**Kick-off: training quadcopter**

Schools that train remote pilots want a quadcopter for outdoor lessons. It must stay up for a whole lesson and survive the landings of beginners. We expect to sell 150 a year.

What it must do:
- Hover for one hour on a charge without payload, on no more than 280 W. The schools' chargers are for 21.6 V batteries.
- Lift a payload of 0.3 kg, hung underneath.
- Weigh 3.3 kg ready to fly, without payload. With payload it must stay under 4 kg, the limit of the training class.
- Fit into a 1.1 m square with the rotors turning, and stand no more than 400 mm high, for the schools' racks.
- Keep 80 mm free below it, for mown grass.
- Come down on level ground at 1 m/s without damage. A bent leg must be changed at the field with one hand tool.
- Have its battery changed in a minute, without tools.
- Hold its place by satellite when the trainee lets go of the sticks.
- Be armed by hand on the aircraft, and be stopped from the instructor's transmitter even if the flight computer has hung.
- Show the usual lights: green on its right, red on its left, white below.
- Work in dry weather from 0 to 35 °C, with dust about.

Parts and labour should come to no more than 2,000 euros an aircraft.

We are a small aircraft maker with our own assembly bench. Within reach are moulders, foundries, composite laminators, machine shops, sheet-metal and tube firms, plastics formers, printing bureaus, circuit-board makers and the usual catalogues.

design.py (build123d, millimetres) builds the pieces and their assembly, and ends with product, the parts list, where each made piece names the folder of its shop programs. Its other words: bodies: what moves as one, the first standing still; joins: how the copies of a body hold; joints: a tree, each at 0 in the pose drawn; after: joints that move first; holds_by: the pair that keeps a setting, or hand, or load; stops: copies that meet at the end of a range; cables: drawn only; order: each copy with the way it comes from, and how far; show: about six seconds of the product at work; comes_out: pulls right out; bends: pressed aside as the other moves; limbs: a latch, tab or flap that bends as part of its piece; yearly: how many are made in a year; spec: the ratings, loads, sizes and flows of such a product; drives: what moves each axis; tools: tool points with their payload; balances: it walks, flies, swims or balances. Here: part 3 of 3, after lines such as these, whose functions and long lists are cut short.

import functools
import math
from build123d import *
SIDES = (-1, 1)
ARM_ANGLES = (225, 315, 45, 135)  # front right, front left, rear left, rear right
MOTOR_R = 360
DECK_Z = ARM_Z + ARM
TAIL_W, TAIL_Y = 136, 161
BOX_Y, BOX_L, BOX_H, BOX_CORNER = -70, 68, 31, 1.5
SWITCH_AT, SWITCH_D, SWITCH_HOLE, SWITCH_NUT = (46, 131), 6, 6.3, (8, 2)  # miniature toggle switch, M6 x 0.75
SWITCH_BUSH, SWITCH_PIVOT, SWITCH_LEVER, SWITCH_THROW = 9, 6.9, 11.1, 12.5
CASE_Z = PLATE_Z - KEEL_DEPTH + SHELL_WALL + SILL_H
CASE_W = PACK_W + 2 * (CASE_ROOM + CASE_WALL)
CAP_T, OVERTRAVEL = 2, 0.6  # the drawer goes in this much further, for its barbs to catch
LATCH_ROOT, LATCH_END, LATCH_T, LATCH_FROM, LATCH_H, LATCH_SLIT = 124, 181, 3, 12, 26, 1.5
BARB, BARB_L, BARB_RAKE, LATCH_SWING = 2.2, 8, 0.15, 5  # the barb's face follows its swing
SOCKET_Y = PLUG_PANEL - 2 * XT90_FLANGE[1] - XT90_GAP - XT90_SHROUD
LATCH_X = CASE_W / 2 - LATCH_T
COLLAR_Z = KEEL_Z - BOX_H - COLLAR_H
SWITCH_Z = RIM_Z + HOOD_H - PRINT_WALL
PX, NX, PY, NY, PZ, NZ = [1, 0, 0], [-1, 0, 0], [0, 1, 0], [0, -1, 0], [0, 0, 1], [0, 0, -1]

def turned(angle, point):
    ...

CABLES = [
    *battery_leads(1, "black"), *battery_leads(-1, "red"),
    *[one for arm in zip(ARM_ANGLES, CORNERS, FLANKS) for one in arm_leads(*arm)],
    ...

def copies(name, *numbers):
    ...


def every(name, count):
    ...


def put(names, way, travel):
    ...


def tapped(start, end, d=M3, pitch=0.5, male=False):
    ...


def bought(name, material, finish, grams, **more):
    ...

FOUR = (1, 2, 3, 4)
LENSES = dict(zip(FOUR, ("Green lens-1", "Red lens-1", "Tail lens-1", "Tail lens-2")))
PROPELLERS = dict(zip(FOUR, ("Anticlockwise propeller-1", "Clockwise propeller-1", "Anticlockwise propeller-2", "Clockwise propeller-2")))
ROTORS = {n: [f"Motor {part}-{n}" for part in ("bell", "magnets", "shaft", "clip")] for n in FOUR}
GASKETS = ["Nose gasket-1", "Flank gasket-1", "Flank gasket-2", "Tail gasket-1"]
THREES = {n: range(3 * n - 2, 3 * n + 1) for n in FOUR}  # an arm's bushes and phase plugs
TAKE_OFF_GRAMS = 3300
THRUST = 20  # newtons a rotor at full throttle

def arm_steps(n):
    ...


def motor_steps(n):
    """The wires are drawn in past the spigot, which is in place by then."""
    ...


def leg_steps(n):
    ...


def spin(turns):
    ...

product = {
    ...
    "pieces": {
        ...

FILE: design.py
        "Mouth bolt": {"bought": "ISO7380 M3x35", "finish": "blackened steel"},  # class 10.9
        **{name: bought(f"flanged button screw ISO 7380-2 M3 x {length}", "stainless steel", "stainless steel", grams, threads=[tapped((0, 0, 0), (0, 0, -length), male=True)])
           for name, length, grams in (("Belly screw", 6, 0.55), ("Keel screw", 8, 0.65), ("Box screw", 10, 0.75))},
        **{name: {"bought": size, "finish": "stainless steel"} for name, size in (
            ("Leg screw", "ISO4762 M3x10"), ("Propeller screw", "ISO4762 M3x10"), ("Motor screw", "ISO4762 M3x8"), ("Stack screw", "ISO7380 M3x8"),
            ("Beacon screw", "ISO7380 M3x8"), ("Disc screw", "ISO7380 M3x8"), ("Mast screw", "ISO7380 M3x8"),
            ("Socket screw", "TAPPING 2.2x9.5"), ("Plug screw", "TAPPING 2.9x9.5"))},
    },
    "bodies": {
        "frame": ["Base plate-1"],
        **{f"rotor {n}": ROTORS[n] + [PROPELLERS[n]] + copies("Propeller screw", 2 * n - 1, 2 * n) for n in FOUR},
        "battery": ["Battery case-1", "Battery lid-1", "Battery pack-1", "Battery plug-1", *every("Plug screw", 2)],
        "lever": ["Switch lever-1"],
    },
    "joins": [
        # Epoxy
        *[[name, f"Arm-{n}", "glue"] for n in FOUR for name in (*copies("Arm bush", *THREES[n]), f"Motor backing-{n}")],
        *[[a, b, "glue"] for n in FOUR for a, b in ((f"Wire bush-{n}", f"Motor backing-{n}"), (f"Leg plug-{n}", f"Leg-{n}"))],
        ["Bay frame-1", "Belly-1", "glue"], ["Hood-1", "Shell-1", "glue"], ["Battery lid-1", "Battery case-1", "glue"],
        *[[a, b, "glue"] for n in FOUR for a, b in ((LENSES[n], f"Arm-{n}"), (f"Tip board-{n}", LENSES[n]))],
        *[[name, "Base plate-1", "glue"] for name in (*GASKETS, *every("Speed controller", 4), "Telemetry radio-1", "Control receiver-1", "Satellite receiver-1")],
        *[[name, "Bay frame-1", "glue"] for name in every("Battery pad", 2)], ["Tracker-1", "Belly box-1", "glue"], ["Battery pack-1", "Battery case-1", "glue"],
        *[[name, "Bay frame-1", "press"] for name in every("Frame insert", 8)],
        *[[name, "Belly box-1", "press"] for name in every("Beacon insert", 3)],
        *[[f"Controller plug-{n}", f"Controller socket-{n}", "press"] for n in FOUR], ["Lead plug-1", "Board inlet-1", "press"],
        *[[name, f"Speed controller-{n}", "press"] for n in FOUR for name in copies("Phase plug", *THREES[n])],
        *[[name, "Power board-1", "solder"] for name in (*every("Controller socket", 4), "Board inlet-1")],
        *[[name, "Base plate-1", "press"] for name in every("Arm stud", 12) + every("Stack stud", 4)],
        *[[f"Foot-{n}", f"Leg-{n}", "press"] for n in FOUR],
        *[[f"Grommet-{n}", f"Arm-{n}", "snap"] for n in FOUR],
        *[[f"Damper-{n}", name, "snap"] for n in FOUR for name in ("Deck-1", "Flight computer-1")],
    ],
    "joints": [
        *[{"name": f"rotor {n}", "type": "hinge", "on": "frame", "moves": f"rotor {n}", "at": turned(angle, (MOTOR_R, 0, DECK_Z)), "axis": PZ if n % 2 else NZ} for n, angle in zip(FOUR, ARM_ANGLES)],
        {"name": "arming", "type": "hinge", "on": "frame", "moves": "lever", "at": [*SWITCH_AT, SWITCH_Z + SWITCH_PIVOT], "axis": PX, "range": [-SWITCH_THROW, SWITCH_THROW], "holds_by": ["Switch lever-1", "Arming switch-1"]},
        {"name": "battery", "type": "slide", "on": "frame", "moves": "battery", "at": [0, 0, CASE_Z], "axis": PY, "range": [-OVERTRAVEL, TAIL_Y - SOCKET_Y], "comes_out": True,
         "after": {"right latch": LATCH_SWING, "left latch": LATCH_SWING}, "holds_by": ["Battery case-1", "Bay frame-1"]},
    ],
    "limbs": [{"name": name, "of": "Battery case-1", "at": [side * (LATCH_X + LATCH_T / 2), LATCH_ROOT, LATCH_FROM], "axis": [0, 0, side], "range": [0, LATCH_SWING],
               "box": [[min(side * (LATCH_X - 1), side * CASE_W), LATCH_ROOT, LATCH_FROM - 0.5], [max(side * (LATCH_X - 1), side * CASE_W), LATCH_END + 1, LATCH_FROM + LATCH_H + 0.5]]}
              for side, name in zip(SIDES, ("right latch", "left latch"))],
    "bends": [[name, "Battery case-1"] for name in every("Battery pad", 2)],
    "stops": [{"joint": "battery", "at": -OVERTRAVEL, "between": ["Battery case-1", "Bay frame-1"]}],
    # 340 rpm/V is 0.028 N m an ampere: 9 A steady, and at the peak 17.5 A in the windings, within the controller's 16 A of supply. Hover takes 0.15 N m at 3200 rpm, and full thrust 0.38 N m at 5100
    "drives": [{"joint": f"rotor {n}", "by": [f"Motor stator-{n}", f"Motor magnets-{n}"], "rated": 0.25, "peak": 0.45, "speed": 30600, "brake": False} for n in FOUR],
    "tools": [{"on": "Belly box-1", "at": [0, BOX_Y, COLLAR_Z], "payload_kg": 0.3}],  # a payload hangs from the box's four pillars on longer screws
    "cables": CABLES,
    "order": [
        {"put": ["Base plate-1"]},
        put(every("Arm stud", 12) + every("Stack stud", 4), NZ, 35),
        {"group": "belly", "steps": [
            {"put": ["Belly-1"]}, put(every("Keel screw", 4), PZ, 70), put(every("Box pillar", 4), NZ, 15),
            {"group": "bay", "steps": [{"put": ["Bay frame-1"]}, put(every("Frame insert", 8), PZ, 10), put(every("Battery pad", 2), PY, 10),
                                       put(["Battery socket-1"], PZ, 25), put(every("Socket screw", 2), PY, 15)]},
            put(["@bay"], PZ, 70)]},
        put(["@belly"], NZ, 30), put(every("Belly screw", 8), PZ, 30),
        put(every("Spacer", 4), PZ, 15),
        {"group": "power", "steps": [{"put": ["Power board-1"]}, put(every("Controller socket", 4) + ["Board inlet-1"], PZ, 15)]},
        put(["@power"], PZ, 20), put(every("Pillar", 4), PZ, 15), put(["Lead plug-1"], NY, 14),
        *[step for n in FOUR for step in arm_steps(n)],
        put(every("Root block", 4), PZ, 30), put(every("Leg socket", 4), NZ, 25), put(every("Mouth bolt", 4), NZ, 60),
        {"group": "deck", "steps": [{"put": ["Deck-1"]}, put(every("Damper", 4), PZ, 15)]},
        put(["@deck"], PZ, 30), put(every("Lock nut", 12), PZ, 15), put(every("Stack screw", 4), PZ, 20),
        put(every("Speed controller", 4) + ["Telemetry radio-1", "Control receiver-1", "Satellite receiver-1"], PZ, 20), put(every("Controller plug", 4), PZ, 15),
        *[step for n in FOUR for step in motor_steps(n)],
        put(["Flight computer-1"], PZ, 25),
        {"group": "beacon", "steps": [
            {"put": ["Belly box-1"]}, put(every("Beacon insert", 3), NZ, 10), put(["Tracker-1"], PZ, 35),
            put(["Beacon barrel-1"], NZ, 15), put(["Beacon board-1"], NZ, 15), put(every("Beacon screw", 3), NZ, 20),
            {"group": "dome", "steps": [{"put": ["Dome-1"]}, put(["Dome seal-1"], PZ, 10)]}, put(["@dome"], NZ, 15)]},
        put(["@beacon"], NZ, 35), put(every("Box screw", 4), NZ, 20),
        put(GASKETS, PZ, 30),
        {"group": "hood", "steps": [{"put": ["Hood-1"]}, put(["Arming switch-1", "Switch lever-1"], NZ, 50), put(["Switch nut-1"], PZ, 25)]},
        {"group": "shell", "steps": [
            {"put": ["Shell-1"]}, put(["Disc antenna-1"], PZ, 15), put(["Mast base-1", "Mast cover-1"], PZ, 15),
            put(["Disc doubler-1", "Mast doubler-1"], NZ, 60), put(every("Disc screw", 2) + every("Mast screw", 3), NZ, 60), put(["@hood"], PY, 30)]},
        put(["@shell"], PZ, 70), put(every("Shell nut", 4), PZ, 10),
        *[step for n in FOUR for step in leg_steps(n)],
        put(list(PROPELLERS.values()), PZ, 20), put(every("Propeller screw", 8), PZ, 15),
        {"group": "battery", "steps": [{"put": ["Battery case-1"]}, put(["Battery pack-1"], PZ, 60), put(["Battery plug-1"], PZ, 35), put(every("Plug screw", 2), NY, 15),
                                       put(["Battery lid-1"], PZ, 25)]},
        put(["@battery"], PY, 290),
    ],
    "show": [
        {"move": {"arming": SWITCH_THROW}, "seconds": 0.5},
        {"light": True, "seconds": 0.5},
        {"move": spin(1), "seconds": 1.5},
        {"move": spin(9), "seconds": 3.5, "steady": True},
    ],
    "spec": {
        "grams": TAKE_OFF_GRAMS, "volts": 21.6, "watts": 257, "run_hours": 1,  # in hover, with no payload
        "loads": [{"on": f"Motor base-{n}", "newtons": THRUST, "way": PZ} for n in FOUR],
    },
}
